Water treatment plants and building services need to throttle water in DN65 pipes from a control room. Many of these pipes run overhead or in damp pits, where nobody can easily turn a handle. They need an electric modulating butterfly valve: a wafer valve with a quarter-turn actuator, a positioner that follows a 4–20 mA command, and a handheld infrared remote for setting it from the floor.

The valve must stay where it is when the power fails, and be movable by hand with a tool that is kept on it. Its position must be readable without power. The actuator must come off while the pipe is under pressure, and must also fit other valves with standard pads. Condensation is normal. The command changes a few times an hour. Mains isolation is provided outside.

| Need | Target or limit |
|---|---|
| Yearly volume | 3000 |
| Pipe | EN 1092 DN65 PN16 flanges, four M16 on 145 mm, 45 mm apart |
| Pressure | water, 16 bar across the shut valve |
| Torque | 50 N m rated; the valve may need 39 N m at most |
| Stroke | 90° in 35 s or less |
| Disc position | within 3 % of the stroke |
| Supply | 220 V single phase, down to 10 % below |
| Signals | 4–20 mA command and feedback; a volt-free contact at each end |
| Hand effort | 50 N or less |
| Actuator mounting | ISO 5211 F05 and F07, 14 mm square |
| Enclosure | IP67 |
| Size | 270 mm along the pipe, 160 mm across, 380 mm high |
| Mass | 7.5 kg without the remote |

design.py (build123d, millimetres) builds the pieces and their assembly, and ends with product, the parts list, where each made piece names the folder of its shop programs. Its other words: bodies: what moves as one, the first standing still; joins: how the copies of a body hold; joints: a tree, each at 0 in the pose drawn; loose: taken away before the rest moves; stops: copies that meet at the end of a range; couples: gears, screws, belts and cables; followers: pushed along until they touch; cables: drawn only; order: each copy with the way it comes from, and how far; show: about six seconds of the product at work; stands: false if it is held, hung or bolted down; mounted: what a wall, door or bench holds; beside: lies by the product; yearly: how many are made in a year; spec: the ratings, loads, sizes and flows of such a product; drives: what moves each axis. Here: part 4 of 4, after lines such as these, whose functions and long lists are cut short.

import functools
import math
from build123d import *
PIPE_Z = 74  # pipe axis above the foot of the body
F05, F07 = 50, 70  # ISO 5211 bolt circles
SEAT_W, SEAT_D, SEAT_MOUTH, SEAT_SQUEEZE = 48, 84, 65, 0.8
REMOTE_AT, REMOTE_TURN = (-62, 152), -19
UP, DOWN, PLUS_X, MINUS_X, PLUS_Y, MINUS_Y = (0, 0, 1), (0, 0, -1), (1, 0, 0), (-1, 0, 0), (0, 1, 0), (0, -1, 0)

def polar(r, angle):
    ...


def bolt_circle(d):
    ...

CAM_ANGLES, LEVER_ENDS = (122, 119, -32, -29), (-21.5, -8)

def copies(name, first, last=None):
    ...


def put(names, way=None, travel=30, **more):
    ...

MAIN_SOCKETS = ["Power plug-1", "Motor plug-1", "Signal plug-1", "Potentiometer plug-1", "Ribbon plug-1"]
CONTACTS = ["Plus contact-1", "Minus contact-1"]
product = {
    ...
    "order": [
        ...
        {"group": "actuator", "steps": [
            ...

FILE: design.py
            {"group": "gear gasket", "steps": [put("Gear gasket-1"), put(copies("Thin spacer", 4), PLUS_Y, 3)]}, put("@gear gasket", PLUS_Y, 32),
            put("Gear cover-1", PLUS_Y, 32), put(copies("Gear cover screw", 4), PLUS_Y, 37), put("Shaft seal-1", PLUS_Y, 10), put("Dust cap-1", PLUS_Y, 6),
            *[step for k in range(1, 5) for step in ({"group": f"cam {k}", "steps": [put(f"Cam-{k}"), put(f"Cam screw-{k}", (*polar(-1, CAM_ANGLES[k - 1]), 0), 6)]}, put(f"@cam {k}", UP, 46))],
            *[put([f"Switch-{k}", f"Switch lever-{k}"], path=[[0, 4, 0], [0, 0, 48]]) for k in range(1, 5)], put(copies("Switch screw", 2), UP, 32),
            put("Heater-1", UP), put(copies("Heater screw", 2), UP), put("Thermal fuse-1", UP), put("Thermostat-1", UP), put("Thermostat screw-1", UP),
            put("Terminal strip-1", UP), put(copies("Strip screw", 2), UP), put("Serrated washer-1", UP), put("Earth lug-1", UP), put("Earth screw-1", UP),
            {"group": "potentiometer", "steps": [put("Pot bracket-1"), put(["Potentiometer-1", "Potentiometer shaft-1"], DOWN, 16), put("Potentiometer nut-1", UP, 16), put("Feedback pinion-1", UP, 8)]},
            put("@potentiometer", UP, 48), put(copies("Bracket screw", 2), UP), put("Feedback gear-1", UP, 18), put("Dial-1", UP, 4), put("Dial screw-1", UP, 8),
            put("Capacitor-1", UP), put("Capacitor screw-1", UP),
            put(copies("Gland", 2), MINUS_Y, 10), put(copies("Blanking plug", 2), MINUS_Y, 12), put("Rating plate-1", path=[[0, -0.5, 0], [20, 0, 0], [0, -10, 0]]),
            put(copies("Stop screw", 2), MINUS_Y, 28), put(copies("Stop seal", 2), MINUS_Y, 16), put("Key clip-1", MINUS_Y, 22), put(copies("Stop washer", 2), MINUS_Y, 16), put(copies("Stop nut", 2), MINUS_Y, 14),
            {"group": "base gasket", "steps": [put("Base gasket-1"), put(copies("Thin spacer", 5, 8), MINUS_X, 3)]}, put("@base gasket", MINUS_X, 5), put("Box base-1", MINUS_X, 5), put(copies("Base screw", 4), MINUS_X, 36),
            put("Serrated washer-2", MINUS_X), put("Earth lug-2", MINUS_X), put("Earth screw-2", MINUS_X),
            {"group": "main board", "steps": [put("Main board-1"), put(MAIN_SOCKETS, MINUS_X, 5)]},
            put("@main board", MINUS_X, 6), put(copies("Board screw", 4), MINUS_X, 10),
            {"group": "box gasket", "steps": [put("Box gasket-1"), put(copies("Box spacer", 4), MINUS_X, 4)]}, put("@box gasket", MINUS_X, 25),
            {"group": "box cover", "steps": [
                put("Box cover-1"), put("Display window-1", PLUS_X, 52),
                {"group": "display board", "steps": [put("Display board-1"), put("Display-1", MINUS_X, 5), put("Ribbon plug-2", PLUS_X, 5)]},
                put("@display board", PLUS_X, 48), put(copies("Board screw", 5, 8), PLUS_X, 45), put("Key mat-1", MINUS_X, 8), put("Keypad plate-1", MINUS_X, 6), put(copies("Keypad screw", 4), MINUS_X, 8)]},
            put("@box cover", MINUS_X, 25), put(copies("Lock washer", 5, 8), MINUS_X, 48), put(copies("Box screw", 4), MINUS_X, 60),
            {"group": "top gasket", "steps": [put("Top gasket-1"), put(copies("Top spacer", 4), UP, 4)]}, put("@top gasket", UP, 36),
            {"group": "top cover", "steps": [put("Top cover-1"), put("Window seal-1", UP, 4), put("Indicator window-1", UP, 4), put("Bezel-1", UP, 8), put(copies("Bezel screw", 3), UP, 12), put("Wiring plate-1", UP, 4)]},
            put("@top cover", UP, 34), put(copies("Lock washer", 4), UP, 22), put(copies("Top cover screw", 4), UP, 42), put("Hex key-1", PLUS_X, 90)]},
        put("@actuator", UP, 22),
        *[put(f"{name}-{k + 1}", path=[[0, 0, -drop], [2 * x, 2 * y, 0]]) for name, drop in (("Spring washer", 12), ("Pad screw", 22)) for k, (x, y) in enumerate(bolt_circle(F05))],
        {"group": "remote", "steps": [
            put("Remote shell-1"), {"group": "remote board", "steps": [put("Remote board-1"), put(CONTACTS, DOWN, 3)]}, put("@remote board", UP, 6), put("Remote face-1", UP, 4),
            {"group": "tray", "steps": [put("Cell door-1"), put("Cell-1", DOWN, 5)]}, put("@tray", (*polar(1, REMOTE_TURN - 90), 0), 27)]},
        put("@remote", UP, 10),
    ],
    "show": [{"move": {"output": 90}, "seconds": 2.5, "steady": True}, {"move": {"output": 40}, "seconds": 1.5, "steady": True}, {"move": {"output": 0}, "seconds": 2, "steady": True}],
    "stands": False,
    "mounted": ["Valve body-1"],
    "beside": ["Remote shell-1", "Remote board-1", "Remote face-1", "Cell door-1", "Cell-1", *CONTACTS],
    "spec": {
        "grams": 5900,
        "volts": 220, "watts": 55, "ip": 67,  # the watts are volt-amperes
        "hot": {"Heater-1": 70},  # the heater only keeps the case above the dew point
        "mates": [["Case-1", "PCD 70"]],
        "loads": [{"joint": "output", "newton_metres": 39}, {"in": "Valve body-1", "bar": 16}],
        "work": [{"drive": "output", "by": "motor", "out": "output", "travel": 90, "newtons": 39000, "rated": 50000}],
        "flows": [{"of": "water", "bar": 16, "in": [2 - SEAT_W / 2, 18, PIPE_Z], "out": [SEAT_W / 2 - 2, 18, PIPE_Z], "open": {"output": 90}, "shut": {"output": 0}, "bore": 20}],
    },
}
